Test laboratories need to replay the motion of ships, vehicles and aircraft under antennas, sensors and hull models before these go into service. A precision machine shop that builds test equipment to order wants a six-axis motion platform for such customers. It sells about 12 a year, each to a single laboratory.

The platform stands anchored in a dusty test hall. Its power cabinet stands some 10 m away and must unplug for moving. Loads always stand upright. If the power fails, the load must stay where it is. Two fitters with a workshop crane assemble each machine, and the shop will pay for one dedicated forming tool at most.

| Need | Target or limit |
|---|---|
| Payload | 1,000 kg |
| Load's centre of mass | at the mounting face in full motion; up to 0.4 m above it when held |
| Surge, sway | ±400 mm, 800 mm/s, 4 m/s² |
| Heave | ±350 mm, 500 mm/s, 5 m/s² |
| Roll, pitch | ±25°, 40°/s |
| Yaw | ±35°, 60°/s |
| Positioning | within 0.5 mm under full load |
| Mounting face at mid height | at most 2,000 mm above the floor |
| Footprint | within a 2,500 mm circle |
| Mass without cabinet | at most 500 kg |
| Payload fixing | six M12 on 250 mm and six on 870 mm, with a 10 mm centre hole |
| Floor fixing | M16 anchors |
| Supply | 400 V three-phase, 32 A |
| Emergency stop | controlled stop, then power off (EN 60204-1, category 1) |
| Parts and bought-in items | under €45,000 a machine |

Travels, speeds and accelerations hold for one axis at a time, measured from mid height. Combined moves may share them.

# The design

**What the motion asks**

Payload and moving plate come to about 1,100 kg. Heave at 5 m/s² therefore needs 1,100 × 14.8 = 16.3 kN. In a stack of single axes one heave drive would carry all of that, plus the other five stages. Six equal legs between a base and a plate share it, and one cylinder is designed once and built six times. I choose the six legs.

Hydraulic legs would be slim. By my estimate a leg sees up to 8.6 kN in surge, and it must move at 0.47 m/s. A constant-pressure supply for six such legs is 6 × 8.6 × 0.47 = 24 kW before pump losses, against 22 kVA from the socket. Accumulators would cover the peaks, but they add a power pack and oil. Electric screws it is.

**Fitting the legs under 2,000 mm**

The legs measure 1,665 mm between joint centres and lean 24.2° from plumb, which puts the plate's face at 1,765 mm. At 30°, with the same legs and plate, the feet move out by 1,665 × (0.500 − 0.410) = 150 mm. The tie bars' ends then reach a 2,511 mm circle, which is too wide. A steeper leg resists surge poorly.

A motor in line with the screw is the simplest drive. With its cap it is 375 mm long and would replace a belt case and cover of 65 mm, so the face rises by 310 × 0.912 = 283 mm to 2,048 mm. It loses. The motor stands beside the cylinder, turned inward, and a belt joins them.

Heave of ±350 mm takes leg strokes of −312 to +324 mm. Switches stand at −358 and +375, and bumpers at −396 and +404, so the cylinder has 800 mm of stroke.

**Thrust and speed of a leg**

The fastest demand is about 470 mm/s, in heave near the top. Roll at 40°/s moves a joint 622 mm from the pivot at 434 mm/s at most. I design for 600 mm/s.

- Screw: Ø32 with 16 mm lead, rolled. A ground one would strain the cost aim.
- Belt: 40 teeth to 22. At 600 mm/s the motor turns 600/16 × 60 × 40/22 = 4,090 rpm, below its 4,500.
- Thrust: 0.85 × 40/22 × 2π/0.016 = 607 N per N m. That is 4.85 kN at the rated 8 N m and 14.6 kN at the drive's limit of 24 N m.

With equal pulleys the rated thrust would be 2.7 kN. I estimate 4.2 kN rms for surge without a pause, so the reduction is needed.

At the bottom of heave a leg carries 1,100 × 14.8/(6 × 0.863) = 3.1 kN. Rotor, pulleys and screw act like 750 kg more, or 3.2 kN. The total of 6.4 kN is well inside the limit. Surge asks more: 8.6 kN plus 750 × 4 × 0.58 = 1.7 kN of drive inertia.

The screw is rated 25 kN, and 55 kN static. Two sealed angular-contact bearings hold its driven end. A chromed 45 × 35 mm tube carries the thrust out. Its weakest section, a thread relief, has 282 mm² and sees 52 MPa at 14.6 kN, before notch and tightening, which a fatigue sum must still add. Even if the whole extended leg of 2,069 mm were only this tube, it would buckle at about 62 kN.

**Joints that tilt far enough**

Ordinary spherical rod ends tilt too little for 25° of roll. Each leg end gets a cross in four needle cups between two steel yokes, which meet only at 66°. Two cups share the load: 2 × 21.2/8.6 gives a static safety of 4.9, and 2.9 at the drive's limit. A crossed roller bearing at the rod's end gives the leg its last freedom.

The pins are pressed into the cross, and only that fit keeps them in while the load reverses. Seats are bored to H6 and pins ground to h5. Rubber bellows keep the hall's dust out, and a wiper cleans the rod.

**A light plate and base**

The top plate is 25 mm aluminium with three ribs below. In steel of equal stiffness it would be about 17 mm thick and 69 kg heavier, and the three corner plates of the base would add some 21 kg more, which takes the machine from 450 to 540 kg. So plate and base are aluminium, and steel stays in the yokes, crosses and rods.

Three corner plates stand on the floor, each carrying two legs, and three bars tie them. One plate pattern serves all corners. Each takes four M16 anchors.

**Making twelve a year**

Twelve machines need 72 cylinder housings, almost a metre long, with a bore, keyways and switch grooves. Milling these from solid would cost far more than a die, so the one dedicated tool goes to this extrusion. Its bore is honed and its ends turned true. The other made parts, apart from three small circuit boards, are milled, turned, sawn or folded from stock. Motors, screws, bearings, belts, bumpers and bellows are bought in.

**Stopping and holding**

Each motor has a 20 N m spring-applied brake, which holds 20 × 40/22 × 2π/0.016 = 14.3 kN. I estimate 6.7 kN in the worst allowed pose with the load's centre 0.5 m up. From 600 mm/s the brake should stop a leg in 37 mm downward and 26 mm upward. The bumpers lie 38 and 29 mm past the switches. Downward that leaves 1 mm on an estimate, so the braking must be measured. If it runs longer, the switches move inward, where the brief's heave leaves 46 mm; beyond 8 mm the housing's grease port must move too.

The emergency stop ramps the drives down, closes the brakes and removes power. A switch, a drive fault or a leg 5 mm off course does the same to all six. The controller accepts only poses, with the six shares of travel bounded together and the lower joints tilted 17° at most.

**Cables that unplug**

Twelve motor cables cross over the rear bar to a panel behind it. Three switch cables and the earth wire end there too, in 16 sealed sockets. The cabinet's cables plug in there. Nothing electric goes to the moving plate.

**Building and servicing**

Each cylinder is built on the bench and weighs about 40 kg, so two fitters can lift it. The lower joints go on the corner plates with their belt covers. The bars join the corners, the cylinders are screwed to the covers, the upper joints follow, and the crane lowers the plate. Cables come last.

For a new belt the plate is propped and the cylinder lifted off its cover. A plugged port in the housing reaches the nut's grease nipple at a stroke of −350 mm.

**Check against the brief**

- Payload 1,000 kg: met by the sizing above; to be proved by a load test.
- Raised load: met on the estimate of 6.7 kN; the brake holds it. The motor alone holds the worst pose only for minutes.
- Power failure: the brakes close by spring and hold 14.3 kN against 6.7 kN, but only through the belt. Missed if a belt breaks, until the screw brakes are in.
- Travels: met, with ±460 mm in surge and sway, ±400 mm in heave, ±30° in roll and pitch, and ±40° in yaw.
- Speeds: met; no axis asks more than 470 mm/s of a leg's 600.
- Accelerations: heave met by calculation. Surge and sway rest on an estimate and are to be tested.
- Positioning: missed when 1,000 kg stands on the very middle, where I estimate 0.55 mm of sag. The three ribs must be deeper, by an amount still to be worked out, at some cost in mass. Otherwise to be tested, since there is no linear scale.
- Height: met as drawn, 1,765 mm. The screw brakes may raise it by 235 mm at most.
- Footprint: met, 2,275 mm over the bar ends.
- Mass: met as drawn, about 450 kg. The screw brakes and deeper ribs may add 50 kg at most.
- Payload fixing: met, six M12 on 250 mm, six on 870 mm and a 10 mm centre hole.
- Floor fixing: the M16 holes are there; the anchors' hold in the customer's floor is to be tested.
- Supply: heave peaks near 6 × 6.4 × 0.43 = 16.5 kW before losses, and 16.5/0.85 = 19.4 kW with screw and belt, against 22 kVA. Whether the motors' and drives' losses still fit is to be worked out, then tested.
- Emergency stop: acts in the separate cabinet; to be tested.
- Unplugging: met as drawn, at the 16 sockets. The screw brakes and their sensors need sockets there too.
- Dust: bellows, wipers and seals are fitted; to be tested.
- One forming tool: met, the housing's die.
- Two fitters: met, with the crane for the plate.
- Cost: not costed; the parts must be priced against €45,000 before release. Rolled screws, catalogue motors, no linear scales and six equal cylinders serve it. The screw brakes and the safety controller work against it.

I accept none of these weak spots:

- The brake holds its leg through a single belt, so a broken belt lets that leg run. Each ball screw needs a rotation sensor and a spring-applied brake of its own, which closes when the screw strays from its motor, at a length, mass and cost still to be worked out.
- The belt is set to 300 N a strand, but 24 N m pulls 24/0.028 = 857 N. The slack side then goes loose, and tooth jump must be tested. The belt must be set to 500 N, a sixth above half that pull, as it slackens in use; whether the motor's bearings take the 1,000 N must be checked.
- The press fit of the pins has a narrow window, 0.028 to 0.050 mm. The grip at 0.028 mm under the reversing load must be calculated; if it falls short, the pins need a positive lock.
- Switches and bumpers protect each cylinder, not the workspace. Only the controller keeps the platform from singular poses and the floor. A separate safety controller must watch the pose and stop all six legs in time.

None of these changes is in the model that follows. I can't release it until it has the screw brakes, the tighter belts, the safety controller and the deeper ribs, and until the pins' grip and the rod's fatigue strength are shown and the parts are priced.

design.py (build123d, millimetres) builds the pieces and their assembly, and ends with product, the parts list, where each made piece names the folder of its shop programs. Its other words: bodies: what moves as one, the first standing still; joins: how the copies of a body hold; joints: a tree, each at 0 in the pose drawn; stops: copies that meet at the end of a range; loops: pins that close a linkage; couples: gears, screws, belts and cables; cables: drawn only; order: each copy with the way it comes from, and how far; show: about six seconds of the product at work; stands: false if it is held, hung or bolted down; mounted: what a wall, door or bench holds; slings: cloth or cord fast to two bodies; carries: the load of its use; yearly: how many are made in a year; spec: the ratings, loads, sizes and flows of such a product; drives: what moves each axis; tools: tool points with their payload; tolerances: datums, sizes and fits that matter, by piece. Part 1 of 3:

FILE: design.py
"""Six-axis motion platform for 1,000 kg: six belt-driven ball-screw cylinders between a bolted base and a moving plate."""

from collections import defaultdict
from math import asin, cos, hypot, pi, radians, sin, sqrt, tan

from build123d import *


# ---------------------------------------------------------------- the machine
HEIGHT = 1765  # floor to the plate's top face, at mid stroke
PLATE_T = 25  # top plate and corner plates
LEG_PLANE = 600  # the two legs of a side lie in one upright plane, this far from the middle
LEAN = 24.2  # legs from plumb
TWIST = 30  # motors turned inward, out of that plane
SEAT_LOW = 837  # along a side, to where a leg's axis meets its corner plate
SEAT_REACH = 107.5  # along a leg, from a plate's face to the middle of the cross
STROKE, STROKE_IN = 800, 396  # of a cylinder, bumper to bumper; the part of it below mid height
TRAVEL = (-STROKE_IN, STROKE - STROKE_IN)
SWITCH_TRIPS = (-358, 375)  # where the contacts open, just beyond the -354.6 and 371.5 that heave needs
GREASE_STROKE = -350  # the plate is lowered level to here for greasing
SPAN = (HEIGHT - 2 * PLATE_T) / cos(radians(LEAN))
LEG = SPAN - 2 * SEAT_REACH  # cross to cross
SEAT_HIGH = SEAT_LOW - SPAN * sin(radians(LEAN))
SIDES = (0, 120, 240)
EDGE = 0.5  # lead-in chamfer
PILOT_PLAY = 0.04  # off a turned spigot that enters a bored seat

# thread: pitch, tap drill, clearance hole, counterbore, head diameter, hexagon key
METRIC = {3: (0.5, 2.5, 3.4, 6.5, 5.5, 2.5), 4: (0.7, 3.3, 4.5, 8, 7, 3), 5: (0.8, 4.2, 5.5, 10, 8.5, 4), 6: (1, 5, 6.6, 11, 10, 5), 8: (1.25, 6.8, 9, 14, 13, 6), 10: (1.5, 8.5, 11, 17, 16, 8), 12: (1.75, 10.2, 13.5, 20, 18, 10)}
PITCH, CORE, CLEAR, CBORE, HEAD, HEX = ({d: row[k] for d, row in METRIC.items()} for k in range(6))
SUNK_HEAD = {6: 13.44, 8: 17.92}  # ISO 10642
TOOTHED = {6: (11, 6.4, 0.7), 8: (15, 8.4, 0.8)}  # DIN 6798 A
NIPPLE_TAP, NIPPLE_SEAT = 7.5, 11  # for grease nipples M6
WASHER_D, WASHER_T = 12, 1.6  # ISO 7089 M6
RUNOUT = 3  # pitches of drilled hole below a blind thread

# ---------------------------------------------------------------- base
BAR_IN, BAR_W, BAR_H, BAR_L, BAR_Z = 695, 40, 35, 1736, 12  # inner face from the middle, section, length, air below
LUG_W, LUG_T, LUG_FROM, LUG_R = 30, 11, 645, 10  # the lug at each end lies on a corner plate
LUG_SEAT = PLATE_T - BAR_Z
LUG_ROW, LUG_SCREWS, LUG_DOWEL, LUG_DOWEL_D = 11, (740, 795, 850), 685, 8
CORNER_IN, CORNER_OUT, CORNER_R, CORNER_BEVEL = 892, 1122, 8, 1
RIM_L, RIM_W, RIM_H, RIM_AT = 292, 32, 5, 21  # raised along the outer edge
ANCHOR_D, ANCHORS = 18, [(s * x, y) for s in (-1, 1) for x, y in ((30, 57), (110, RIM_AT))]  # M16 floor anchors, all open to a drill from above
EARTH_AT, EARTH_PAD, EARTH_PAD_DEEP = (-175, 205), 16, 0.3  # its spot face is left bare of anodising
POST_AT, POST_W, POST_L, POST_H, POST_WALL, POST_R = 137, 40, 120, 80, 4, 2  # junction post between two legs
FOOT_W, FOOT_T, FOOT_BOSS, FOOT_HOLES = 76, 6, 4, [(x, y) for x in (-30, 30) for y in (-47, 47)]
LID_T, LID_BOSS, POST_PLAY, POST_SCREWS = 5, 2, 0.3, [(10, 50), (-10, -50)]
GLAND_D, GLAND_PITCH, GLAND_ZS = 12, 1.5, (26, 46, 66)
BOARD_W, BOARD_L, BOARD_T, BOARD_HOLE, BOARD_SCREWS = 28, 90, 1.6, 3.2, [(0, -40), (0, 40)]
BOARD_RELIEF, BOARD_RELIEF_DEEP = (25, 70, 5.5), 3  # room under the board for its pins
PANEL_W, PANEL_BACK, PANEL_T, PANEL_SLOPE, PANEL_AIR = 600, 135, 2, 4, 1  # behind the rear bar: its wall from the bar's inner face, its roof's fall in degrees
PANEL_TONGUE, PANEL_KNEE, PANEL_NOTCH, PANEL_SCREWS = 10, BAR_W + 1, (152, 44), [(s * x, BAR_W / 2) for s in (-1, 1) for x in (125, 200)]  # the notch clears the hood
SOCKET_N, SOCKET_STEP, SOCKET_Z, SOCKET_PLAY = 16, 36, 17, 0.5  # sealed sockets in a row on its wall
SOCKET_GLAND, SOCKET_IN, SOCKET_COLLAR, SOCKET_THREAD_L, SOCKET_MOUTH_L, SOCKET_NUT_T = 14, 30, 3, 9, 12, 5
SOCKET_XS = [(k - (SOCKET_N - 1) / 2) * SOCKET_STEP for k in range(SOCKET_N)]
LEAD_CLIP_D, CLIP_D, BUNDLE_D, CLIP_W, CLIP_T = 7, 21, 32, 12, 1.5  # P-clips for two leads, two cables and the bundle
SIDE_CLIPS, SIDE_CLIP_Z, REAR_CLIPS = (-380, 0, 380), 26, (-520, 520)  # the bundles cross on top of the rear bar
TRUNK_XS, TRUNK_CLIPS, TRUNK_CLIP_Z = [SOCKET_XS[k] for k in (7, 9, 8)], (-330, 180, -180), 17  # the three switch cables leave under the hood
HOOD_W, HOOD_L, HOOD_DROP, HOOD_T, HOOD_GAP, HOOD_SCREWS = 148, 135, 36, 2, 0.5, [(x, BAR_W / 2) for x in (-60, 60)]  # over the cable exit

# ---------------------------------------------------------------- top plate
TOP_SHORT, TOP_LONG, TOP_R, TOP_BEVEL = 677, 462, 20, 2  # from the middle to the short and to the long edges
PAYLOAD_CIRCLES, PAYLOAD_TAP, CENTRE_HOLE = (250, 870), 20, 10  # six M12 on each circle, a reamed hole in the middle
CORNER_TAPS = [(0, 538), (0, 592), (0, 646), (-109, 530), (109, 530), (-109, 646), (109, 646)]  # M8, round each pair of seats
RIB_AT, RIB_L, RIB_W, RIB_H, RIB_SLOPE, RIB_TAP = 250, 766, 40, 50, 20, 24
RIB_SCREWS = [150 * k for k in range(-2, 3)]

# ---------------------------------------------------------------- end joints
SEAT_D, SEAT_TAP, SEAT_DRILLED, SEAT_DOWEL, SEAT_DOWEL_IN = 100, 16, 22, 12, 14
SEAT_SCREWS = [(x, y) for x in (-28, 28) for y in (-25, 25)]
YOKE_D, YOKE_H, YOKE_RING, YOKE_BORE, YOKE_PILOT, YOKE_PILOT_L = 95, 70, 22, 58, 65, 9.85
YOKE_PCD, YOKE_TAP, SPIGOT_H, YOKE_SCREW_TURN = 80, 15, 4, 65  # a seat's yoke is screwed on from inside the joint, this far round from its ears
EAR_IN, EAR_R, EAR_ROOT, EAR_LEAD_IN, EAR_RAMP, EAR_RAMP_ANGLE = 30, 20, 8.5, 2.5, 3, 30  # the ramps lead the cross in between the ears
CUP_BORE, CUP_D, CUP_L, CUP_WALL = 22, 28, 16, 1  # open needle bearing HK2216, static rating 21.2 kN
CUP_SEAT, CUP_IN = CUP_D - 0.04, EAR_IN + 0.2  # a drawn cup takes its roundness from the press fit
THRUST_WASHER_D, THRUST_WASHER_T = 38, 1.5  # the washers carry the load along a hinge
SHIM_D, SHIM_BORE, SHIM_T, CROSS_PLAY = 37, 26, 0.5, 0.08  # DIN 988: each pack is made up to the plated fork as measured, 0.3 to 0.7 in steps of 0.05, for 0.05 to 0.1 of play
CROSS_HUB, CROSS_T, RECESS_D = 58.5, 42, THRUST_WASHER_D + 0.2  # shim and washer lie in a recess of the hub
RECESS_AT = EAR_IN - CROSS_PLAY / 2 - THRUST_WASHER_T - SHIM_T
TRUNNION_D, TRUNNION_FROM, TRUNNION_L, TRUNNION_GRIP = CUP_BORE - 0.01, 12.5, 33.5, 0.05
TRUNNION_SEAT_FIT, TRUNNION_FIT = "H6", "h5"  # the press fit alone keeps a pin in as the load reverses, so seat and pin are held close
PULLER, PULLER_TAP, PULLER_DRILLED = 8, 8, 10.5  # a thread in each pin's outer end draws it out through its cup
GREASE_WAY, GREASE_OUTLET, OUTLET_AT, CROSS_NIPPLE_TURN = 4, 2, CUP_IN - TRUNNION_FROM, 25  # a pin's outlet lies just short of the needles; the nipple points over an ear
GREASE_WAY_L = OUTLET_AT + GREASE_OUTLET / 2 + EDGE
SWIVEL_BORE, SWIVEL_W, SWIVEL_PITCH, SWIVEL_ROLLER = 40, 10, 52, 3.8  # crossed roller bearing 40 x 65 x 10
STUD_FLANGE, STUD_FLANGE_T, STUD_HEX, STUD_HEAD, STUD_PILOT, STUD_L, STUD_THREAD = 49, 2, 36, 8, 5, 46, 38
SWIVEL_COVER_T, SWIVEL_COVER_BORE, SWIVEL_RELIEF = 8, 46, 55
BELLOWS_D, BELLOWS_ROOT, BELLOWS_FOLDS, BELLOWS_STEP, BELLOWS_WALL, BELLOWS_CREST = 164, 132, 4, 26, 2, 3  # its crests are cut back to 159
CUFF_D = YOKE_D - 0.5  # as its clamp draws it in
CLAMP_W, CLAMP_T, CLAMP_Z, CLAMP_HEAD, CLAMP_HEX = 9, 0.8, 61.5, (11, 18, 12), 7  # worm-drive clamps DIN 3017

# ---------------------------------------------------------------- belt drive
CASE_W, CASE_END, CASE_H, CASE_R, CASE_BEVEL = 146, 220, 54, 8, 1
CASE_POCKET, POCKET_R, POCKET_END_R, POCKET_END = 45, 55, 40, 153
COVER_T, COVER_BOSS, COVER_PLAY, COVER_SPIGOT = 11, 1.5, 0.1, YOKE_PILOT - 0.15
CASE_SUNK, CASE_SUNK_DEPTH = [(-63, 0), (0, -63), (0, 63)], 10
CASE_PROUD = [(x, y) for x in (86, 210) for y in (-63, 63)]
TIE_SQUARE, TIE_ROOM = 72, 21  # the four screws at each end of the housing; the lower ones are sunk in the pocket's roof
TIES = [(x * TIE_SQUARE / 2, y * TIE_SQUARE / 2) for x in (-1, 1) for y in (-1, 1)]
BELT_PITCH, BELT_TEETH, BELT_W, SCREW_TEETH, MOTOR_TEETH = 8, 70, 30, 40, 22  # HTD 8M
BELT_BACK, BELT_LAND, BELT_TOOTH, GROOVE_R = 1.55, 0.69, 2.85, 3.15
SCREW_PULLEY_R, MOTOR_PULLEY_R = (n * BELT_PITCH / (2 * pi) for n in (SCREW_TEETH, MOTOR_TEETH))
BELT_FREE = (BELT_TEETH - (SCREW_TEETH + MOTOR_TEETH) / 2) * BELT_PITCH
MOTOR_X = (BELT_FREE + sqrt(BELT_FREE**2 - 8 * (SCREW_PULLEY_R - MOTOR_PULLEY_R) ** 2)) / 4  # the belt's length sets the centres
PULLEY_W, PULLEY_GAP, PULLEY_HUB, PULLEY_RIM, PULLEY_WEB, PULLEY_RECESS = 32, 2, 36, 86, 6, 2  # the large one is turned out to a web, for low inertia
FLANGE_D, FLANGE_T = 61, 4  # of the small one
SLIDE_L, SLIDE_W, SLIDE_T, SLIDE_R, SLIDE_TRAVEL = 100, 120, 10, 9, 6  # the motor plate lies flush, which puts the belt over the motor's shaft
SLIDE_LIP, SLIDE_LIP_T, SLIDE_LIP_PLAY = 10, 3, 0.1  # covers the gap at its inner end
WAY_FROM, WAY_L, WAY_W, WAY_R = 100, 109, SLIDE_W + 0.2, 8.5  # its way in the case
SLIDE_SCREWS, SLIDE_TAP = [(x, y) for x in (-38, 38) for y in (-52, 52)], 15
JACK_YS, JACK_TAP = (-26, 26), 13  # two M5 screws draw the plate out, to 300 N in each strand of the belt
WINDOW_AT, WINDOW_D = (100, 25), 32  # in the cover, under a strand of the belt
CASE_CLIP, LEAD_CLIP = (17, 27), (74, 36)  # on the end face, and on the side toward the post
KEY_W, KEY_L, KEY_SUNK, KEY_HUB, KEY_GRIP = 6, 20, 3.5, 2.8, 0.04  # DIN 6885, tight in a P9 keyway

# servomotor, frame 90: spigot 80 j6, four holes on 100, shaft 19 x 40
MOTOR_W, MOTOR_L, MOTOR_FLANGE, MOTOR_SPIGOT, MOTOR_PCD, MOTOR_FLUTE = 90, 360, 11, 80, 100, 29.5
SHAFT_D, SHAFT_L, SHAFT_COLLAR, ROTOR_D, ROTOR_SHAFT, MOTOR_BORE, SHAFT_TAP = 19, 40, 3, 45, 25, 80, 16
STATOR_AT, STATOR_L, BRAKE_AT, BRAKE_L, ENCODER_AT, ENCODER_L = 25, 205, 250, 62, 316, 40
CAP_D, CAP_RIM, CAP_H = 88, 7, 15
MOTOR_SEAMS, SEAM_W, SEAM_DEEP = (20, 305), 1, 0.6  # between the body and its two end shields
MOTOR_SOCKET_Y, MOTOR_SOCKET_Z, MOTOR_SOCKET_OUT, MOTOR_SOCKET_DROP, PLUG_L = 17, 324, 20, 36, 58

# ---------------------------------------------------------------- cylinder
TUBE_W, TUBE_R, TUBE_L, TUBE_BORE, TUBE_TAP = 95, 8, 965, 82, 26
GROOVE_AT, GROOVE_MOUTH, GROOVE_LIP, GROOVE_W, GROOVE_DEEP = 24, 5, 1.5, 6.6, 6.4  # T-slots for the switches
KEYWAY_W, KEYWAY_TO, KEYWAY_YS = 8.5, 45, (-8.5, 8.5)  # as extruded: on each side one takes a slider and one lets the air by
PORT_D, PORT_PITCH, PORT_PLUG_L, PORT_COLLAR, PORT_COLLAR_T = 8, 1, 5, 12, 3  # grease port: with its collar tight on the housing, the plug ends 1.5 short of the bore
TUBE_SEAT, TUBE_SEAT_L = 83, 6.5  # turned in each end, true to the bore
TUBE_SPIGOT = TUBE_SEAT - PILOT_PLAY  # closer than the guide strips, so that the end caps never force the nut aside
BLOCK_H, BLOCK_SPIGOT, BLOCK_SPIGOT_L, BLOCK_STEP = 37, 76, 8, 5
BLOCK_NOTCH, BLOCK_NOTCH_Z, BLOCK_NOTCH_H = 51, 21, 12
BREATHER_Z, BREATHER_D, BREATHER_TAP, BREATHER_DEEP, VENT_AT, VENT_D = 20, 10, 8, 12, 36, 6
THRUST_BORE, THRUST_D, THRUST_W, THRUST_SHOULDER, THRUST_Z = 25, 62, 15, 52, 3  # ball screw support bearings
RING_THREAD, RING_H, FINE = 64, 10, 1.5  # ring nut on the outer races; pitch of the large threads
RING_PINS, RING_PIN_D, RING_PIN_L = 57, 3, 5
LOCKNUT_D, LOCKNUT_H, LOCK_Z, LOCK_L = 43, 18, 3.5, 6  # precision lock nut, with three M4 locking screws
SCREW_D, LEAD, SCREW_L, DRIVE_D, DRIVE_L, TIP_D, TIP_L = 32, 16, 935, 20, 24.5, 20, 23
JOURNAL_L = 2 * THRUST_W + LOCKNUT_H + 1
NUT_D, NUT_L, NUT_FLANGE, NUT_FLANGE_T, NUT_FLATS, NUT_PCD, NUT_SUNK = 50, 56, 80, 12, 62, 65, 6.5  # its screws are sunk, so that the bumper meets a flat face
NUT_HOLES = [(NUT_PCD / 2 * cos(radians(a)), NUT_PCD / 2 * sin(radians(a))) for a in (0, 45, 135, 180, 225, 315)]
GUIDE_D, GUIDE_L, GUIDE_BORE_L, GUIDE_PILOT_L, GUIDE_TAP, GUIDE_VENT, GUIDE_VENT_TURN = 81, 79, 57, 4, 12, 4, 12
STRIP_T, STRIP_W, STRIP_ZS, STRIP_SEAT = 1.5, 9.7, (2, 67), 78.9  # guide strips
SLIDER_W, SLIDER_L, SLIDER_Z, SLIDER_FLOOR, SLIDER_T, SLIDER_GRIP = 8, 50, GUIDE_L / 2, 34, 10.5, 0.06  # tight in its pocket, so that it neither knocks nor lets the grease by
GALLERY_D, GALLERY_W, FEED_D, FEED_L, FEED_SLOT, NIPPLE_FLOOR = 53, 4, 2, 11, 0.8, 36  # a grease ring round the nut, and its feeds to the sliders
MAGNET_L, MAGNET_W, MAGNET_T, MAGNET_SLOT, MAGNET_FLOOR, MAGNET_ANGLES = 45, 5, 2, 6, 38, (240, 300)  # a bar under each switch's groove
MAGNET_REACH = MAGNET_L / 2 + 4  # from its middle, as far as it works a switch that senses 2.8 mT through its sole
TIP_BUSH_D, TIP_BUSH_L, TIP_PLAY, TIP_VENTS, TIP_VENT_D = 34.6, 18, 0.1, 27.5, 3
ROD_D, ROD_BORE, ROD_THREAD, ROD_THREAD_L, ROD_PILOT_L, ROD_TAP = 45, 35, 42, 18, 6, 50
ROD_PLAY, ROD_CORE_L = 0.06, 54
ROD_FLATS, ROD_FLATS_AT, ROD_FLATS_L = 41, 35, 16  # spanner flats, which never reach the wiper
NOSE_H, NOSE_SPIGOT_L, NOSE_NOTCH, NOSE_NOTCH_R, NOSE_NOTCH_H = 23, 6, 28.5, 6, 9
BUSH_D, BUSH_L, WIPER_D, WIPER_H, WIPER_LIP = 50, 20, 55, 7, 3
WIPER_RING_D, WIPER_RING_T, WIPER_RING_PCD, WIPER_RING_SUNK, WIPER_RING_TAP, NOSE_NIPPLE_Z = 80, 8, 68, 4.5, 8, 7
OVERSIZE, WIPER_GRIP = 0.05, 0.5  # of bush and wiper in their seats; of the wiper's lip on the rod
LOW_BUMPER, HIGH_BUMPER = (58, 36, 42), (64, 47, 23)  # outside, inside, length; solid, and slim enough to spread outward as they give half their length
BUMPER_SEAT, BUMPER_SUNK = LOW_BUMPER[0] + 0.3, 2  # centres the lower one on the bearing block
SWITCH_L = 28

# ---------------------------------------------------------------- cables
POWER_D, FEEDBACK_D, TRUNK_D, EARTH_D, LEAD_D, BEND = 11, 9, 6, 5, 3, 3.3  # bends in diameters
IN_CLIP = {POWER_D: -4.9, FEEDBACK_D: 5.7}  # from the middle of a clip
FRONT_LANE, SIDE_LANE, REAR_LANE, LANE_STEP = 870, 828, 800, 12  # on the floor, alongside the rear corner plates, from the middle
TRUNK_LANES, EARTH_LANE, OVER = (847, 840), 886, 15
FRONT_LANDING, SIDE_LANDING, REAR_LANDING, LEAD_BELLY = (225, -790), 365, 570, (42, 170, 45)  # from here to its first clip each cable lies loose, and follows its leg's tilt
RISE_FROM, BUNDLE_RING, BUNDLE_TURNS, BUNDLE_RUN = 500, 10.2, (-30, 30, 90, -90, 210, 150), 48  # six cables rise from the floor, lie in a ring, and run straight over the rear bar
EXIT_FROM, EXIT_ROWS, EXIT_LAYERS, EARTH_ROW = 330, (756, 744), (6, 17, 28), 768  # under the panel's roof
SOCKET_SIZES = {POWER_D: (25, 23), FEEDBACK_D: (25, 23), TRUNK_D: (20, 17), EARTH_D: (20, 12)}  # thread in the panel, and mouth
SOCKET_ROW = list(zip(SOCKET_XS, [EARTH_D] + [POWER_D, FEEDBACK_D] * 3 + [TRUNK_D] * 3 + [FEEDBACK_D, POWER_D] * 3))
TERMINAL_YS, TERMINAL_X, TERMINAL_H = (22, -2, -26), 6.5, 5  # on the switch board: two pairs of switches, and the cable to the exit

# stations along a leg, from the middle of its lower cross
Z_CASE = YOKE_H + COVER_T
Z_BLOCK = Z_CASE + CASE_H
Z_TUBE = Z_BLOCK + BLOCK_H
Z_NOSE = Z_TUBE + TUBE_L
Z_MOTOR = Z_BLOCK
Z_SHOULDER = Z_BLOCK + THRUST_Z + 2 * THRUST_W
Z_PULLEY = Z_CASE + CASE_POCKET - PULLEY_GAP - PULLEY_W
Z_BUMPER = Z_TUBE + BLOCK_STEP - BUMPER_SUNK
Z_NUT = Z_BUMPER + LOW_BUMPER[2] + STROKE_IN + NUT_FLANGE_T
Z_ROD = Z_NUT + GUIDE_L - GUIDE_PILOT_L - ROD_THREAD_L
ROD_L = round(LEG - YOKE_H + YOKE_PILOT_L - SWIVEL_W - Z_ROD, 2)  # the swivel bearing stands a little proud of its yoke, so that the cover clamps it
Z_SWIVEL = Z_ROD + ROD_L
GREASE_Z = Z_NUT + SLIDER_Z + GREASE_STROKE - Z_TUBE  # here the plug stands over the nut guide's nipple

# turned pieces: (diameter, height, chamfer) up the outside, and up the inside
SEAT_BOTTOM = -round(SEAT_REACH + SEAT_D / 2 * tan(radians(LEAN)) + 1)
SEAT_TURNED = ([(SEAT_D, SEAT_BOTTOM), (SEAT_D, -YOKE_H, EDGE), (YOKE_PILOT - PILOT_PLAY, -YOKE_H), (YOKE_PILOT - PILOT_PLAY, SPIGOT_H - YOKE_H, EDGE)],
               [(0, SEAT_BOTTOM), (0, SPIGOT_H - YOKE_H)])
YOKE_TURNED = ([(YOKE_D, -YOKE_H, 1), (YOKE_D, EAR_R)],
               [(YOKE_PILOT, -YOKE_H, EDGE), (YOKE_PILOT, YOKE_PILOT_L - YOKE_H), (YOKE_BORE, YOKE_PILOT_L - YOKE_H), (YOKE_BORE, EAR_R)])
TRUNNION_TURNED = ([(TRUNNION_D, 0, 0.8), (TRUNNION_D, TRUNNION_L, 0.8)], [(GREASE_WAY, 0), (GREASE_WAY, GREASE_WAY_L), (0, GREASE_WAY_L), (0, TRUNNION_L)])
FLANGE_TURNED = ([(FLANGE_D, -FLANGE_T, EDGE), (FLANGE_D, 0, 1)], [(CLEAR[6], -FLANGE_T), (CLEAR[6], 0)])
RELIEF_DEEP, RELIEF_W = 2.2, 3  # behind the fine threads: off the diameter, and along it
STUD_CORE, STUD_NECK, STUD_SEAT = STUD_THREAD - FINE, STUD_THREAD - RELIEF_DEEP, SWIVEL_BORE - 0.01
STUD_TURNED = ([(STUD_THREAD, -STUD_L, 1.2), (STUD_THREAD, -STUD_PILOT - RELIEF_W), (STUD_NECK, -STUD_PILOT - RELIEF_W), (STUD_NECK, -STUD_PILOT),
                (SWIVEL_BORE - PILOT_PLAY, -STUD_PILOT, EDGE), (SWIVEL_BORE - PILOT_PLAY, 0), (STUD_SEAT, 1), (STUD_SEAT, SWIVEL_W), (STUD_FLANGE, SWIVEL_W), (STUD_FLANGE, SWIVEL_W + STUD_HEAD)], [(0, -STUD_L), (0, SWIVEL_W + STUD_HEAD)])
SWIVEL_COVER_TURNED = ([(SEAT_D, -SWIVEL_COVER_T, 1), (SEAT_D, 0)], [(SWIVEL_COVER_BORE, -SWIVEL_COVER_T), (SWIVEL_COVER_BORE, -1), (SWIVEL_RELIEF, -1), (SWIVEL_RELIEF, 0)])
CAP_BLANK = 130  # round the corners of the square end caps
BLOCK_FLOOR = THRUST_Z + 2 * THRUST_W
BLOCK_RELIEF = (RING_THREAD + 0.6, THRUST_Z - 2, THRUST_Z + 1)
BLOCK_TOP = BLOCK_H + BLOCK_STEP
BLOCK_TURNED = ([(BLOCK_SPIGOT - PILOT_PLAY, -BLOCK_SPIGOT_L, EDGE), (BLOCK_SPIGOT - PILOT_PLAY, 0), (CAP_BLANK, 0), (CAP_BLANK, BLOCK_H), (TUBE_SPIGOT, BLOCK_H), (TUBE_SPIGOT, BLOCK_TOP, EDGE)],
                [(RING_THREAD, -BLOCK_SPIGOT_L), (RING_THREAD, BLOCK_RELIEF[1]), BLOCK_RELIEF[:2], BLOCK_RELIEF[::2], (THRUST_D, BLOCK_RELIEF[2]), (THRUST_D, BLOCK_FLOOR), (THRUST_SHOULDER, BLOCK_FLOOR),
                 (THRUST_SHOULDER, BLOCK_FLOOR + 2), (SCREW_D + 2, BLOCK_FLOOR + 2), (SCREW_D + 2, BLOCK_TOP - BUMPER_SUNK), (BUMPER_SEAT, BLOCK_TOP - BUMPER_SUNK), (BUMPER_SEAT, BLOCK_TOP, EDGE)])
RING_TURNED = ([(RING_THREAD, 0, 1), (RING_THREAD, RING_H - 3, 1), (THRUST_D - 2, RING_H - 3), (THRUST_D - 2, RING_H)], [(THRUST_SHOULDER, 0, EDGE), (THRUST_SHOULDER, RING_H)])
NOSE_FLOOR = NOSE_H - WIPER_RING_T
NOSE_TURNED = ([(TUBE_SPIGOT, -NOSE_SPIGOT_L, EDGE), (TUBE_SPIGOT, 0), (CAP_BLANK, 0), (CAP_BLANK, NOSE_H)],
               [(BUSH_D, -NOSE_SPIGOT_L, EDGE), (BUSH_D, BUSH_L - NOSE_SPIGOT_L), (ROD_D + 1, BUSH_L - NOSE_SPIGOT_L), (ROD_D + 1, NOSE_FLOOR), (WIPER_RING_D, NOSE_FLOOR), (WIPER_RING_D, NOSE_H, EDGE)])
WIPER_RING_TURNED = ([(WIPER_RING_D - PILOT_PLAY, 0, EDGE), (WIPER_RING_D - PILOT_PLAY, WIPER_RING_T, EDGE)],
                     [(ROD_D + 1, 0), (ROD_D + 1, WIPER_RING_T - WIPER_H), (WIPER_D, WIPER_RING_T - WIPER_H), (WIPER_D, WIPER_RING_T, EDGE)])
GALLERY = (GALLERY_D, SLIDER_Z - GALLERY_W / 2, SLIDER_Z + GALLERY_W / 2)
STRIP_GROOVE = STRIP_W + 0.3
GUIDE_TURNED = ([(GUIDE_D, 0, 1), *[p for z in STRIP_ZS for p in ((GUIDE_D, z), (STRIP_SEAT, z), (STRIP_SEAT, z + STRIP_GROOVE), (GUIDE_D, z + STRIP_GROOVE))], (GUIDE_D, GUIDE_L, 1)],
                [(NUT_D, 0, EDGE), (NUT_D, GALLERY[1]), GALLERY[:2], GALLERY[::2], (NUT_D, GALLERY[2]), (NUT_D, GUIDE_BORE_L),
                 (ROD_THREAD, GUIDE_BORE_L), (ROD_THREAD, GUIDE_L - GUIDE_PILOT_L), (ROD_D, GUIDE_L - GUIDE_PILOT_L), (ROD_D, GUIDE_L, EDGE)])
ROD_NECK = ROD_THREAD - RELIEF_DEEP
ROD_TURNED = ([(ROD_THREAD, 0, 1), (ROD_THREAD, ROD_THREAD_L - RELIEF_W), (ROD_NECK, ROD_THREAD_L - RELIEF_W), (ROD_NECK, ROD_THREAD_L), (ROD_D - ROD_PLAY, ROD_THREAD_L, 0.3), (ROD_D - ROD_PLAY, ROD_L, EDGE)],
              [(ROD_BORE, 0, 1), (ROD_BORE, ROD_L - ROD_CORE_L), (STUD_CORE, ROD_L - ROD_CORE_L), (STUD_CORE, ROD_L - ROD_TAP), (STUD_THREAD, ROD_L - ROD_TAP), (STUD_THREAD, ROD_L - ROD_PILOT_L),
               (SWIVEL_BORE, ROD_L - ROD_PILOT_L), (SWIVEL_BORE, ROD_L, 0.3)])
TIP_BUSH_TURNED = ([(TIP_BUSH_D, 0, 1), (TIP_BUSH_D, TIP_BUSH_L - TIP_PLAY, 1)], [(TIP_D + TIP_PLAY, 0), (TIP_D + TIP_PLAY, TIP_BUSH_L - TIP_PLAY)])

UP = (Align.CENTER, Align.CENTER, Align.MIN)
DOWN = (Align.CENTER, Align.CENTER, Align.MAX)
FLIP = Rot(180, 0, 0)


# ---------------------------------------------------------------- sketches and features that several pieces share
def contour(outside, inside):
    """The corners (radius, height) of a turned section, with its chamfers."""
    ring = [(p[0] / 2, p[1], p[2] if len(p) > 2 else 0) for p in [*outside, *inside[::-1]]]
    points = []
    for before, (r, z, bevel), after in zip([ring[-1], *ring], ring, [*ring[1:], ring[0]]):
        for a, b, _ in (before, after) if bevel else (before,):
            part = bevel / hypot(a - r, b - z)
            points.append((r + (a - r) * part, z + (b - z) * part))
    return points


def half_section(outside, inside):
    with BuildSketch(Plane.XZ) as section:
        Polygon(*contour(outside, inside), align=None)
    return section.sketch


def sleeve(outer, inner, low, high, bevel=0):
    return half_section([(outer, low, bevel), (outer, high, bevel)], [(inner, low), (inner, high)])


def tapped(d, depth, drilled=None):
    """A thread of that depth, in a hole that is drilled deeper."""
    CounterBoreHole(CORE[d] / 2, d / 2, depth, drilled or depth + RUNOUT * PITCH[d])


def turned(x, y, angle):
    v = Vector(x, y).rotate(Axis.Z, angle)
    return v.X, v.Y


def circle_of(diameter, count, start=0):
    return [turned(diameter / 2, 0, start + 360 * k / count) for k in range(count)]


def belt_loop(first, second, distance):
    """Two circles on the x axis and the tangents that join them."""
    lean = asin((first - second) / distance)
    a, b = (first * sin(lean), first * cos(lean)), (distance + second * sin(lean), second * cos(lean))
    with BuildSketch() as loop:
        with BuildLine():
            Line(a, b)
            ThreePointArc(b, (distance + second, 0), (b[0], -b[1]))
            Line((b[0], -b[1]), (a[0], -a[1]))
            ThreePointArc((a[0], -a[1]), (-first, 0), a)
        make_face()
    return loop.sketch


def case_outline():
    with BuildSketch() as outline:
        Circle(CASE_W / 2)
        Rectangle(CASE_END, CASE_W, align=(Align.MIN, Align.CENTER))
        fillet(outline.vertices().group_by(Axis.X)[-1], CASE_R)
    return outline.sketch


def on_corner(along, out):
    """A point of each of the two sides that meet at a corner plate, in that plate's coordinates."""
    x, y = turned(along, out, SIDES[2])
    return [(x, y + CORNER_OUT), (-x, y + CORNER_OUT)]


YOKE_HOLES = circle_of(YOKE_PCD, 4)
SEAT_YOKE_HOLES = circle_of(YOKE_PCD, 2, YOKE_SCREW_TURN) + circle_of(YOKE_PCD, 2, -YOKE_SCREW_TURN)
COVER_HOLES = circle_of(YOKE_PCD, 4, TWIST) + circle_of(YOKE_PCD, 4, -TWIST)  # one set for a left leg, one for a right
MOTOR_HOLES = circle_of(MOTOR_PCD, 4, 45)
WIPER_RING_HOLES = circle_of(WIPER_RING_PCD, 4, 45)
CORNER_OUTLINE = [(s * (2 * BAR_IN - r) / sqrt(3), CORNER_OUT - r) for s, r in ((-1, CORNER_OUT), (1, CORNER_OUT), (1, CORNER_IN), (-1, CORNER_IN))]
CORNER_SEATS = on_corner(SEAT_LOW, LEG_PLANE)
CORNER_SEAT_SCREWS = [p for x, y in SEAT_SCREWS for p in on_corner(SEAT_LOW + x, LEG_PLANE + y)]
CORNER_BAR_SCREWS = [p for s in LUG_SCREWS for p in on_corner(s, BAR_IN - LUG_ROW)]
CORNER_BAR_DOWELS = on_corner(LUG_DOWEL, BAR_IN - LUG_ROW)
CORNER_SMALL_TAPS = [(x, y + POST_AT) for x, y in FOOT_HOLES] + [EARTH_AT]
CORNER_TAP, SMALL_TAP, SUNK_M8, SUNK_M10 = 17, 13, 9, 11
TOP_OUTLINE = [turned(s * (2 * TOP_LONG - TOP_SHORT) / sqrt(3), TOP_SHORT, a) for a in SIDES for s in (1, -1)]
TOP_SEATS = [(s * SEAT_HIGH, LEG_PLANE) for s in (-1, 1)]
TOP_SEAT_SCREWS = [(x + dx, y + dy) for x, y in TOP_SEATS for dx, dy in SEAT_SCREWS]
TOP_RIB_SCREWS = [(x, -RIB_AT) for x in RIB_SCREWS]
PAYLOAD_HOLES = [p for d in PAYLOAD_CIRCLES for p in circle_of(d, 6, 30)]
BAR_SCREWS = [(s * x, -LUG_ROW) for s in (-1, 1) for x in LUG_SCREWS]
BAR_DOWELS = [(s * LUG_DOWEL, -LUG_ROW) for s in (-1, 1)]
GLAND_AT = [Pos(0, POST_L / 2, z) * Rot(-90, 0, 0) for z in GLAND_ZS]
SEAT_FACE = Pos(0, 0, -SEAT_REACH) * Rot(0, -LEAN, 0)  # the sloping face, z into the seat


def thrice(points):
    return [turned(x, y, a) for a in SIDES for x, y in points]


# ---------------------------------------------------------------- made pieces: base
def corner_outline():
    with BuildSketch() as outline:
        Polygon(*CORNER_OUTLINE, align=None)
        fillet(outline.vertices(), CORNER_R)
    return outline.sketch


def corner_rim():
    with BuildSketch() as rim, Locations((0, RIM_AT)):
        RectangleRounded(RIM_L, RIM_W, CORNER_R)
    return rim.sketch


def make_corner_plate():
    with BuildPart() as plate:
        for outline, height in ((corner_outline(), PLATE_T), (corner_rim(), PLATE_T + RIM_H)):
            extrude(outline, height)
            chamfer(plate.edges().group_by(Axis.Z)[-1], CORNER_BEVEL)
        with Locations(Plane.XY.offset(PLATE_T)):
            for points, d in ((ANCHORS, ANCHOR_D), (CORNER_SEATS, SEAT_DOWEL), (CORNER_BAR_DOWELS, LUG_DOWEL_D)):
                with Locations(*points):
                    Hole(d / 2)
            with Locations(*CORNER_BAR_SCREWS):
                tapped(8, CORNER_TAP)
            with Locations(*CORNER_SMALL_TAPS):
                tapped(6, SMALL_TAP)
            with Locations(EARTH_AT):
                Hole(EARTH_PAD / 2, EARTH_PAD_DEEP)
        with Locations(*[Pos(x, y) * FLIP for x, y in CORNER_SEAT_SCREWS]):  # the seats have nothing that wears, and are screwed on from below, for good, with thread locker
            CounterBoreHole(CLEAR[8] / 2, CBORE[8] / 2, SUNK_M8, PLATE_T)
    return plate.part


def tie_bar(tapped_at):
    with BuildPart() as bar:
        with BuildSketch(Plane.XY.offset(LUG_SEAT)) as lugs:
            Rectangle(BAR_L, LUG_W + BAR_W / 2, align=(Align.CENTER, Align.MIN))
            with Locations((0, 0)):
                RectangleRounded(2 * LUG_FROM, 2 * LUG_W, LUG_R, mode=Mode.SUBTRACT)
        extrude(lugs.sketch.moved(Pos(0, -LUG_W)), amount=LUG_T)
        Box(BAR_L, BAR_W, BAR_H, align=(Align.CENTER, Align.MIN, Align.MIN))
        with Locations(*BAR_SCREWS):
            Hole(CLEAR[8] / 2)
        with Locations(*BAR_DOWELS):
            Hole(LUG_DOWEL_D / 2)
        with Locations(*tapped_at):
            tapped(5, SMALL_TAP)
    return bar.part


SIDE_BAR_TAPS = [Pos(x, 0, SIDE_CLIP_Z) * Rot(90, 0, 0) for x in SIDE_CLIPS]
TRUNK_CLIP_TAPS = [Pos(x, 0, TRUNK_CLIP_Z) * Rot(90, 0, 0) for x in TRUNK_CLIPS]
REAR_CLIP_TAPS = [Pos(x, BAR_W / 2, BAR_H) for x in REAR_CLIPS]
REAR_BAR_TAPS = TRUNK_CLIP_TAPS + REAR_CLIP_TAPS + [Pos(x, y, BAR_H) for x, y in HOOD_SCREWS + PANEL_SCREWS]


def make_side_bar():
    return tie_bar(SIDE_BAR_TAPS)


def make_rear_bar():
    return tie_bar(REAR_BAR_TAPS)


def post_boss():
    with BuildSketch() as boss:
        RectangleRounded(POST_W - 2 * POST_WALL - POST_PLAY, POST_L - 2 * POST_WALL - POST_PLAY, POST_R)
    return boss.sketch


def make_post_foot():
    with BuildPart() as foot:
        with BuildSketch():
            RectangleRounded(FOOT_W, POST_L, 2 * POST_R)
        extrude(amount=FOOT_T)
        extrude(post_boss(), FOOT_T + FOOT_BOSS)  # centres the tube and carries the board
        with BuildSketch(Plane.XY.offset(FOOT_T + FOOT_BOSS)):
            RectangleRounded(*BOARD_RELIEF)
        extrude(amount=-BOARD_RELIEF_DEEP, mode=Mode.SUBTRACT)
        for points, d in ((FOOT_HOLES, CLEAR[6]), (POST_SCREWS, 5), (BOARD_SCREWS, 3)):
            with Locations(*points):
                Hole(d / 2)
    return foot.part


def make_post_tube():
    with BuildPart() as tube:
        with BuildSketch():
            RectangleRounded(POST_W, POST_L, POST_R)
            Rectangle(POST_W - 2 * POST_WALL, POST_L - 2 * POST_WALL, mode=Mode.SUBTRACT)
        extrude(amount=POST_H)
        with Locations(*GLAND_AT):
            Hole(GLAND_D / 2, 2 * POST_WALL)
    return tube.part


def make_post_lid():
    with BuildPart() as lid:
        with BuildSketch():
            RectangleRounded(POST_W, POST_L, POST_R)
        extrude(amount=LID_T)
        extrude(post_boss(), -LID_BOSS)
        with Locations(*POST_SCREWS):
            Hole(CLEAR[5] / 2)
    return lid.part


def make_switch_board():  # gathers the four limit switches of a corner into one cable
    with BuildPart() as board:
        Box(BOARD_W, BOARD_L, BOARD_T, align=UP)
        with Locations(*BOARD_SCREWS):
            Hole(BOARD_HOLE / 2)
    return board.part


def make_cable_hood():  # its tongue lies on the rear bar, and its walls prop it against the bar's face
    front, wall_l = BAR_W - HOOD_L, HOOD_L - BAR_W - HOOD_GAP
    with BuildPart() as hood:
        with BuildSketch(Plane.XZ.offset(HOOD_GAP)) as section:
            with Locations((0, HOOD_T)):
                Rectangle(HOOD_W, HOOD_DROP, align=(Align.CENTER, Align.MAX))
            Rectangle(HOOD_W - 2 * HOOD_T, HOOD_DROP, align=(Align.CENTER, Align.MAX), mode=Mode.SUBTRACT)
            fillet(section.vertices().group_by(Axis.Y)[-2], HOOD_T)
            fillet(section.vertices().group_by(Axis.Y)[-1], 2 * HOOD_T)
        extrude(amount=wall_l)
        with BuildSketch() as tongue:
            with Locations((0, front)):
                Rectangle(HOOD_W - 4 * HOOD_T, HOOD_L, align=(Align.CENTER, Align.MIN))
            fillet(tongue.vertices().group_by(Axis.Y)[-1], HOOD_T)
        extrude(amount=HOOD_T)
        with Locations(*HOOD_SCREWS):
            Hole(CLEAR[5] / 2)
    return hood.part


PANEL_FLOOR = -BAR_Z - BAR_H
PANEL_LINE = [(PANEL_TONGUE, 0), (PANEL_KNEE, 0), (PANEL_BACK, (PANEL_KNEE - PANEL_BACK) * tan(radians(PANEL_SLOPE))), (PANEL_BACK, PANEL_FLOOR + PANEL_AIR)]  # its underside


def make_socket_panel():  # its tongue lies on the rear bar, its roof covers the cables, and its wall carries the sockets and meets the floor if trodden on
    with BuildPart() as panel:
        with BuildSketch(Plane.YZ):
            with BuildLine():
                FilletPolyline(*PANEL_LINE, radius=PANEL_T)
                offset(amount=PANEL_T, side=Side.LEFT)
            make_face()
        extrude(amount=PANEL_W / 2, both=True)
        Box(*PANEL_NOTCH, BAR_H, align=(Align.CENTER, Align.MIN, Align.CENTER), mode=Mode.SUBTRACT)
        with Locations(*PANEL_SCREWS):
            Hole(CLEAR[5] / 2)
        for x, d in SOCKET_ROW:
            with Locations(Pos(x, PANEL_BACK + PANEL_T, PANEL_FLOOR + SOCKET_Z) * Rot(-90, 0, 0)):
                Hole((SOCKET_SIZES[d][0] + SOCKET_PLAY) / 2, PANEL_T)
    return panel.part


# ---------------------------------------------------------------- made pieces: moving plate
def top_outline():
    with BuildSketch() as outline:
        Polygon(*TOP_OUTLINE, align=None)
        fillet(outline.vertices(), TOP_R)
    return outline.sketch


def make_top_plate():
    with BuildPart() as plate:
        extrude(top_outline(), -PLATE_T)
        chamfer(plate.edges().group_by(Axis.Z)[-1], TOP_BEVEL)
        Hole(CENTRE_HOLE / 2)
        with Locations(*PAYLOAD_HOLES):
            tapped(12, PAYLOAD_TAP, PLATE_T)
        with Locations(*thrice(CORNER_TAPS)):
            tapped(8, CORNER_TAP, PLATE_T)
        with Locations(*thrice(TOP_SEATS)):
            Hole(SEAT_DOWEL / 2)
        with Locations(*thrice(TOP_SEAT_SCREWS)):
            CounterBoreHole(CLEAR[8] / 2, CBORE[8] / 2, SUNK_M8)
        with Locations(*thrice(TOP_RIB_SCREWS)):
            CounterBoreHole(CLEAR[10] / 2, CBORE[10] / 2, SUNK_M10)
    return plate.part


def make_rib():
    with BuildPart() as rib:
        with BuildSketch(Plane.XZ):
            low = RIB_L / 2 - RIB_H * tan(radians(RIB_SLOPE))
            Polygon((-low, -RIB_H), (low, -RIB_H), (RIB_L / 2, 0), (-RIB_L / 2, 0), align=None)
        extrude(amount=RIB_W / 2, both=True)
        with Locations(*[(x, 0) for x in RIB_SCREWS]):
            tapped(10, RIB_TAP)
    return rib.part


# ---------------------------------------------------------------- made pieces: end joints, each about the middle of its cross
def make_joint_seat():
    with BuildPart() as seat:
        revolve(half_section(*SEAT_TURNED), Axis.Z)
        with Locations(*[(x, y, -YOKE_H) for x, y in SEAT_YOKE_HOLES]):
            tapped(8, YOKE_TAP)
        split(bisect_by=Plane(SEAT_FACE))
        with Locations(SEAT_FACE * FLIP):
            CounterBoreHole((SEAT_DOWEL - 0.2) / 2, SEAT_DOWEL / 2, SEAT_DOWEL_IN, SEAT_DOWEL_IN + 2)
            with Locations(*SEAT_SCREWS):
                tapped(8, SEAT_TAP, SEAT_DRILLED)
    return seat.part


ARMS = [Rot(0, 90, 0), Rot(0, -90, 0), Rot(-90, 0, 0), Rot(90, 0, 0)]  # z along each arm of a cross; a yoke takes the first two


def fork():
    """What both kinds of yoke have: a ring and two bored ears."""
    root = YOKE_RING - YOKE_H
    with BuildPart() as yoke:
        revolve(half_section(*YOKE_TURNED), Axis.Z)
        with BuildSketch(Plane.YZ) as side:  # an ear on its ring
            Circle(EAR_R)
            Rectangle(2 * EAR_R, -root, align=(Align.CENTER, Align.MAX))
            with Locations((0, root)):
                Rectangle(2 * YOKE_D, YOKE_RING, align=(Align.CENTER, Align.MAX))
            fillet([v for v in side.vertices() if abs(abs(v.X) - EAR_R) < 0.01 and abs(v.Y - root) < 0.01], EAR_ROOT)
        extrude(amount=YOKE_D, both=True, mode=Mode.INTERSECT)
        with Locations((0, 0, root)):
            Box(2 * EAR_IN, YOKE_D, YOKE_H + EAR_R, align=UP, mode=Mode.SUBTRACT)
        with BuildSketch(Plane.XZ), Locations((0, EAR_R - EAR_RAMP)):
            Trapezoid(2 * (EAR_IN + EAR_RAMP * tan(radians(EAR_RAMP_ANGLE))), EAR_RAMP, 90 + EAR_RAMP_ANGLE, align=(Align.CENTER, Align.MIN))
        extrude(amount=EAR_R, both=True, mode=Mode.SUBTRACT)
        with Locations(*ARMS[:2]), Locations((0, 0, YOKE_D / 2)):
            CounterSinkHole(CUP_SEAT / 2, CUP_SEAT / 2 + EAR_LEAD_IN, YOKE_D / 2 - EAR_IN + 1, 90)
    return yoke.part


def make_yoke():  # on the leg's side; the screws of the belt cover or the swivel cover go into it
    with BuildPart() as yoke:
        add(fork())
        with Locations(*[Pos(x, y, -YOKE_H) * FLIP for x, y in YOKE_HOLES]):
            tapped(8, YOKE_TAP)
    return yoke.part


def make_seat_yoke():  # with the bellows off and the other yoke swung aside, a straight key reaches its screws, and the joint comes off its seat
    with BuildPart() as yoke:
        add(fork())
        with Locations(*SEAT_YOKE_HOLES):
            Hole(CLEAR[8] / 2)
    return yoke.part


def cross_outline():
    with BuildSketch() as outline:
        Rectangle(CROSS_HUB, CROSS_HUB)
        chamfer(outline.vertices(), (CROSS_HUB - CROSS_T) / 2)
    return outline.sketch


def make_cross():  # its four pins are pressed in through the ears, against an anvil in the opposite ear; one nipple greases all four cups
    seat = (TRUNNION_D - TRUNNION_GRIP) / 2
    with BuildPart() as cross:
        extrude(cross_outline(), CROSS_T / 2, both=True)
        with Locations(*ARMS), Locations((0, 0, RECESS_AT)):
            Cylinder(RECESS_D / 2, CROSS_HUB / 2 - RECESS_AT, align=UP, mode=Mode.SUBTRACT)
            CounterSinkHole(seat, seat + EDGE, RECESS_AT - TRUNNION_FROM, 90)
        with Locations(*ARMS[::2]):
            Cylinder(GREASE_WAY / 2, CROSS_HUB, mode=Mode.SUBTRACT)
        with Locations((0, 0, CROSS_T / 2)):
            tapped(6, NIPPLE_TAP, CROSS_T / 2 + GREASE_WAY)
    return cross.part


OUTLET = Pos(TRUNNION_D / 2, 0, OUTLET_AT) * Rot(0, 90, 0)


def make_cross_pin():
    with BuildPart() as pin:
        revolve(half_section(*TRUNNION_TURNED), Axis.Z)
        with Locations(OUTLET):
            Hole(GREASE_OUTLET / 2, TRUNNION_D / 2)
        with Locations((0, 0, TRUNNION_L)):
            tapped(PULLER, PULLER_TAP, PULLER_DRILLED)
    return pin.part


def make_swivel_stud():  # clamps the swivel bearing to the rod's end; tightened against the rod's flats, with thread locker
    with BuildPart() as stud:
        revolve(half_section(*STUD_TURNED), Axis.Z)
        with BuildSketch(Plane.XY.offset(SWIVEL_W + STUD_FLANGE_T)):
            Circle(STUD_FLANGE)
            RegularPolygon(STUD_HEX / 2, 6, major_radius=False, mode=Mode.SUBTRACT)
        extrude(amount=STUD_HEAD, mode=Mode.SUBTRACT)
    return stud.part

def make_swivel_cover():  # its four screws clamp the bearing's outer ring in the yoke, with thread locker
    with BuildPart() as cover:
        revolve(half_section(*SWIVEL_COVER_TURNED), Axis.Z)
        with Locations(*YOKE_HOLES):
            Hole(CLEAR[8] / 2)
    return cover.part


# ---------------------------------------------------------------- made pieces: belt drive
CASE_CLIP_AT = Pos(CASE_END, *CASE_CLIP) * Rot(0, 90, 0)
LEAD_CLIP_AT = {hand: Pos(LEAD_CLIP[0], hand * CASE_W / 2, LEAD_CLIP[1]) * Rot(-90 * hand, 0, 0) for hand in (-1, 1)}
CASE_JACK_AT = [Pos(CASE_END, y, CASE_H - SLIDE_T / 2) * Rot(0, 90, 0) for y in JACK_YS]
SLIDE_JACK_AT = [Pos(SLIDE_L / 2, y, SLIDE_T / 2) * Rot(0, 90, 0) for y in JACK_YS]


def make_belt_cover():  # closes the case and carries the lower joint; for a new belt the plate is propped and the cylinder lifted off this cover
    with BuildPart() as cover:
        extrude(case_outline(), COVER_T)
        extrude(belt_loop(POCKET_R - COVER_PLAY, POCKET_END_R - COVER_PLAY, POCKET_END), COVER_T + COVER_BOSS)
        Cylinder(COVER_SPIGOT / 2, SPIGOT_H, align=DOWN)
        chamfer(cover.edges().group_by(Axis.Z)[0], EDGE)
        with Locations(*[(x, y, COVER_T + COVER_BOSS) for x, y in COVER_HOLES]):
            CounterSinkHole(CLEAR[8] / 2, SUNK_HEAD[8] / 2, counter_sink_angle=90)
        for points, d in ((CASE_SUNK, 8), (CASE_PROUD, 6), ([WINDOW_AT], WINDOW_D)):
            with Locations(*points):
                Hole(d / 2)
    return cover.part


def slide_way(lip=0):
    with BuildSketch() as way, Locations((WAY_FROM - lip, 0)):
        RectangleRounded(WAY_L + lip, WAY_W, WAY_R, align=(Align.MIN, Align.CENTER))
    return way.sketch


def make_belt_case():
    with BuildPart() as case:
        extrude(case_outline(), CASE_H)
        chamfer(case.edges().group_by(Axis.Z)[-1], CASE_BEVEL)
        extrude(belt_loop(POCKET_R, POCKET_END_R, POCKET_END), CASE_POCKET, mode=Mode.SUBTRACT)
        with Locations(Plane.XY.offset(CASE_H)):
            CounterSinkHole(BLOCK_SPIGOT / 2, BLOCK_SPIGOT / 2 + EDGE, counter_sink_angle=90)
            with Locations(*CASE_SUNK):
                CounterBoreHole(CLEAR[8] / 2, CBORE[8] / 2, CASE_SUNK_DEPTH)
            with Locations(*CASE_PROUD):
                Hole(CLEAR[6] / 2)
        with Locations(*TIES):
            Cylinder(TIE_ROOM / 2, CASE_POCKET, align=UP, mode=Mode.SUBTRACT)
        with Locations(*[Pos(x, y, CASE_POCKET) * FLIP for x, y in TIES]):
            CounterSinkHole(CLEAR[8] / 2, SUNK_HEAD[8] / 2, CASE_H, 90)
        for lip, depth in ((0, SLIDE_T), (SLIDE_LIP, SLIDE_LIP_T + SLIDE_LIP_PLAY)):
            extrude(slide_way(lip).moved(Pos(0, 0, CASE_H)), -depth, mode=Mode.SUBTRACT)
        with Locations(*[(MOTOR_X + x, y, CASE_H - SLIDE_T) for x, y in SLIDE_SCREWS]):
            tapped(6, SLIDE_TAP)
        with Locations(*CASE_JACK_AT):
            Hole(CLEAR[5] / 2, CASE_END - WAY_FROM - WAY_L + 1)
        with Locations(CASE_CLIP_AT, *LEAD_CLIP_AT.values()):
            tapped(5, SMALL_TAP)
    return case.part


def slide_outline(lip=0):
    with BuildSketch() as outline, Locations((-lip / 2, 0)):
        RectangleRounded(SLIDE_L + lip, SLIDE_W, SLIDE_R)
    return outline.sketch


def make_motor_plate():
    with BuildPart() as plate:
        extrude(slide_outline(), SLIDE_T)
        extrude(slide_outline(SLIDE_LIP).moved(Pos(0, 0, SLIDE_T)), -SLIDE_LIP_T)
        with BuildSketch(), Locations(*SLIDE_SCREWS):  # sliding the plate tightens the belt
            SlotCenterToCenter(SLIDE_TRAVEL, CLEAR[6])
        extrude(amount=SLIDE_T, mode=Mode.SUBTRACT)
        with Locations((0, 0, SLIDE_T)):
            CounterSinkHole(MOTOR_SPIGOT / 2, MOTOR_SPIGOT / 2 + EDGE, counter_sink_angle=90)
        with Locations(*MOTOR_HOLES):
            Hole(6 / 2)
        with Locations(*SLIDE_JACK_AT):
            tapped(5, JACK_TAP)
    return plate.part


def make_pulley_flange():  # goes on after the belt, and its screw draws the pulley against the shaft's collar
    with BuildPart() as flange:
        revolve(half_section(*FLANGE_TURNED), Axis.Z)
        with Locations(Pos(0, 0, -FLANGE_T) * FLIP):
            CounterSinkHole(CLEAR[6] / 2, SUNK_HEAD[6] / 2, FLANGE_T, 90)
    return flange.part


# ---------------------------------------------------------------- made pieces: cylinder
BREATHER_AT = Pos(TUBE_W / 2, 0, BREATHER_Z) * Rot(0, 90, 0)
RING_PIN_HOLES = circle_of(RING_PINS, 4)


def make_bearing_block():
    with BuildPart() as block:
        revolve(half_section(*BLOCK_TURNED), Axis.Z)
        with BuildSketch():
            RectangleRounded(TUBE_W, TUBE_W, TUBE_R)
        extrude(amount=2 * BLOCK_H, both=True, mode=Mode.INTERSECT)
        with Locations(*TIES):
            Hole(CLEAR[8] / 2)
        with Locations((0, 0, BLOCK_NOTCH_Z)), PolarLocations(BLOCK_NOTCH, 4, 45):  # windows on the tie screws
            Box(TUBE_W / 2, TUBE_W, BLOCK_NOTCH_H, align=(Align.MIN, Align.CENTER, Align.MIN), mode=Mode.SUBTRACT)
        with Locations(BREATHER_AT):
            CounterBoreHole((BREATHER_D - 1) / 2, BREATHER_D / 2, BREATHER_TAP, BREATHER_DEEP)
        with Locations((VENT_AT, 0, BREATHER_Z)):  # the housing breathes through here
            Cylinder(VENT_D / 2, BLOCK_H, align=UP, mode=Mode.SUBTRACT)
    return block.part


def make_bearing_ring():  # tightened on the outer races with thread locker
    with BuildPart() as ring:
        revolve(half_section(*RING_TURNED), Axis.Z)
        with Locations(*RING_PIN_HOLES):
            Cylinder(RING_PIN_D / 2, RING_PIN_L, align=UP, mode=Mode.SUBTRACT)
    return ring.part


def housing_section(bore=TUBE_BORE):  # a cylinder profile; its bore is honed after extrusion
    with BuildSketch() as section:
        RectangleRounded(TUBE_W, TUBE_W, TUBE_R)
        Circle(bore / 2, mode=Mode.SUBTRACT)
        with Locations(*[(0, y) for y in KEYWAY_YS]):
            Rectangle(2 * KEYWAY_TO, KEYWAY_W, mode=Mode.SUBTRACT)
        with PolarLocations(TUBE_W / 2, 4), Locations((0, -GROOVE_AT), (0, GROOVE_AT)):
            Rectangle(2 * GROOVE_DEEP, GROOVE_MOUTH, mode=Mode.SUBTRACT)
            with Locations((-(GROOVE_LIP + GROOVE_DEEP) / 2, 0)):
                Rectangle(GROOVE_DEEP - GROOVE_LIP, GROOVE_W, mode=Mode.SUBTRACT)
    return section.sketch


GREASE_AT = Pos(0, TUBE_W / 2, GREASE_Z) * Rot(-90, 0, 0)
NOSE_NIPPLE_AT = Pos(TUBE_W / 2, 0, NOSE_NIPPLE_Z) * Rot(0, 90, 0)


def make_housing():
    with BuildPart() as housing:
        extrude(housing_section(), TUBE_L)
        with Locations(FLIP, Pos(0, 0, TUBE_L)):
            CounterSinkHole(TUBE_SEAT / 2, TUBE_SEAT / 2 + EDGE, TUBE_SEAT_L, 90)
            with Locations(*TIES):
                tapped(8, TUBE_TAP)
        with Locations(GREASE_AT):
            Hole(PORT_D / 2, SMALL_TAP)
    return housing.part


def make_nose_cap():
    with BuildPart() as nose:
        revolve(half_section(*NOSE_TURNED), Axis.Z)
        with BuildSketch():
            RectangleRounded(TUBE_W, TUBE_W, TUBE_R)
        extrude(amount=2 * NOSE_H, both=True, mode=Mode.INTERSECT)
        with Locations(*TIES):
            Hole(CLEAR[8] / 2)
        with BuildSketch(Plane.XY.offset(NOSE_H)):  # the screw heads stand in open corners
            with PolarLocations(0, 4), Locations((NOSE_NOTCH, NOSE_NOTCH)):
                RectangleRounded(TUBE_W / 2, TUBE_W / 2, NOSE_NOTCH_R, align=(Align.MIN, Align.MIN))
        extrude(amount=-NOSE_NOTCH_H, mode=Mode.SUBTRACT)
        with Locations(*[(x, y, NOSE_FLOOR) for x, y in WIPER_RING_HOLES]):
            tapped(4, WIPER_RING_TAP)
        with Locations(NOSE_NIPPLE_AT):  # greases the rod bush
            tapped(6, NIPPLE_TAP, (TUBE_W - ROD_D) / 2)
    return nose.part


def make_wiper_ring():
    with BuildPart() as ring:
        revolve(half_section(*WIPER_RING_TURNED), Axis.Z)
        with Locations(*[(x, y, WIPER_RING_T) for x, y in WIPER_RING_HOLES]):
            CounterBoreHole(CLEAR[4] / 2, CBORE[4] / 2, WIPER_RING_SUNK)
    return ring.part


SLIDER_AT = [Rot(0, 0, a) * Pos(SLIDER_FLOOR, KEYWAY_YS[0], SLIDER_Z) * Rot(0, 90, 0) for a in (0, 180)]
GUIDE_VENT_AT = [Rot(0, 0, a + GUIDE_VENT_TURN) * Pos(GUIDE_D / 2, 0, GUIDE_BORE_L) * Rot(0, 90, 0) for a in (0, 180)]
MAGNET_AT = [Rot(0, 0, a) * Pos(MAGNET_FLOOR, 0, SLIDER_Z) * Rot(0, 90, 0) for a in MAGNET_ANGLES]
GUIDE_NIPPLE_AT = Pos(0, NIPPLE_FLOOR, SLIDER_Z) * Rot(-90, 0, 0)
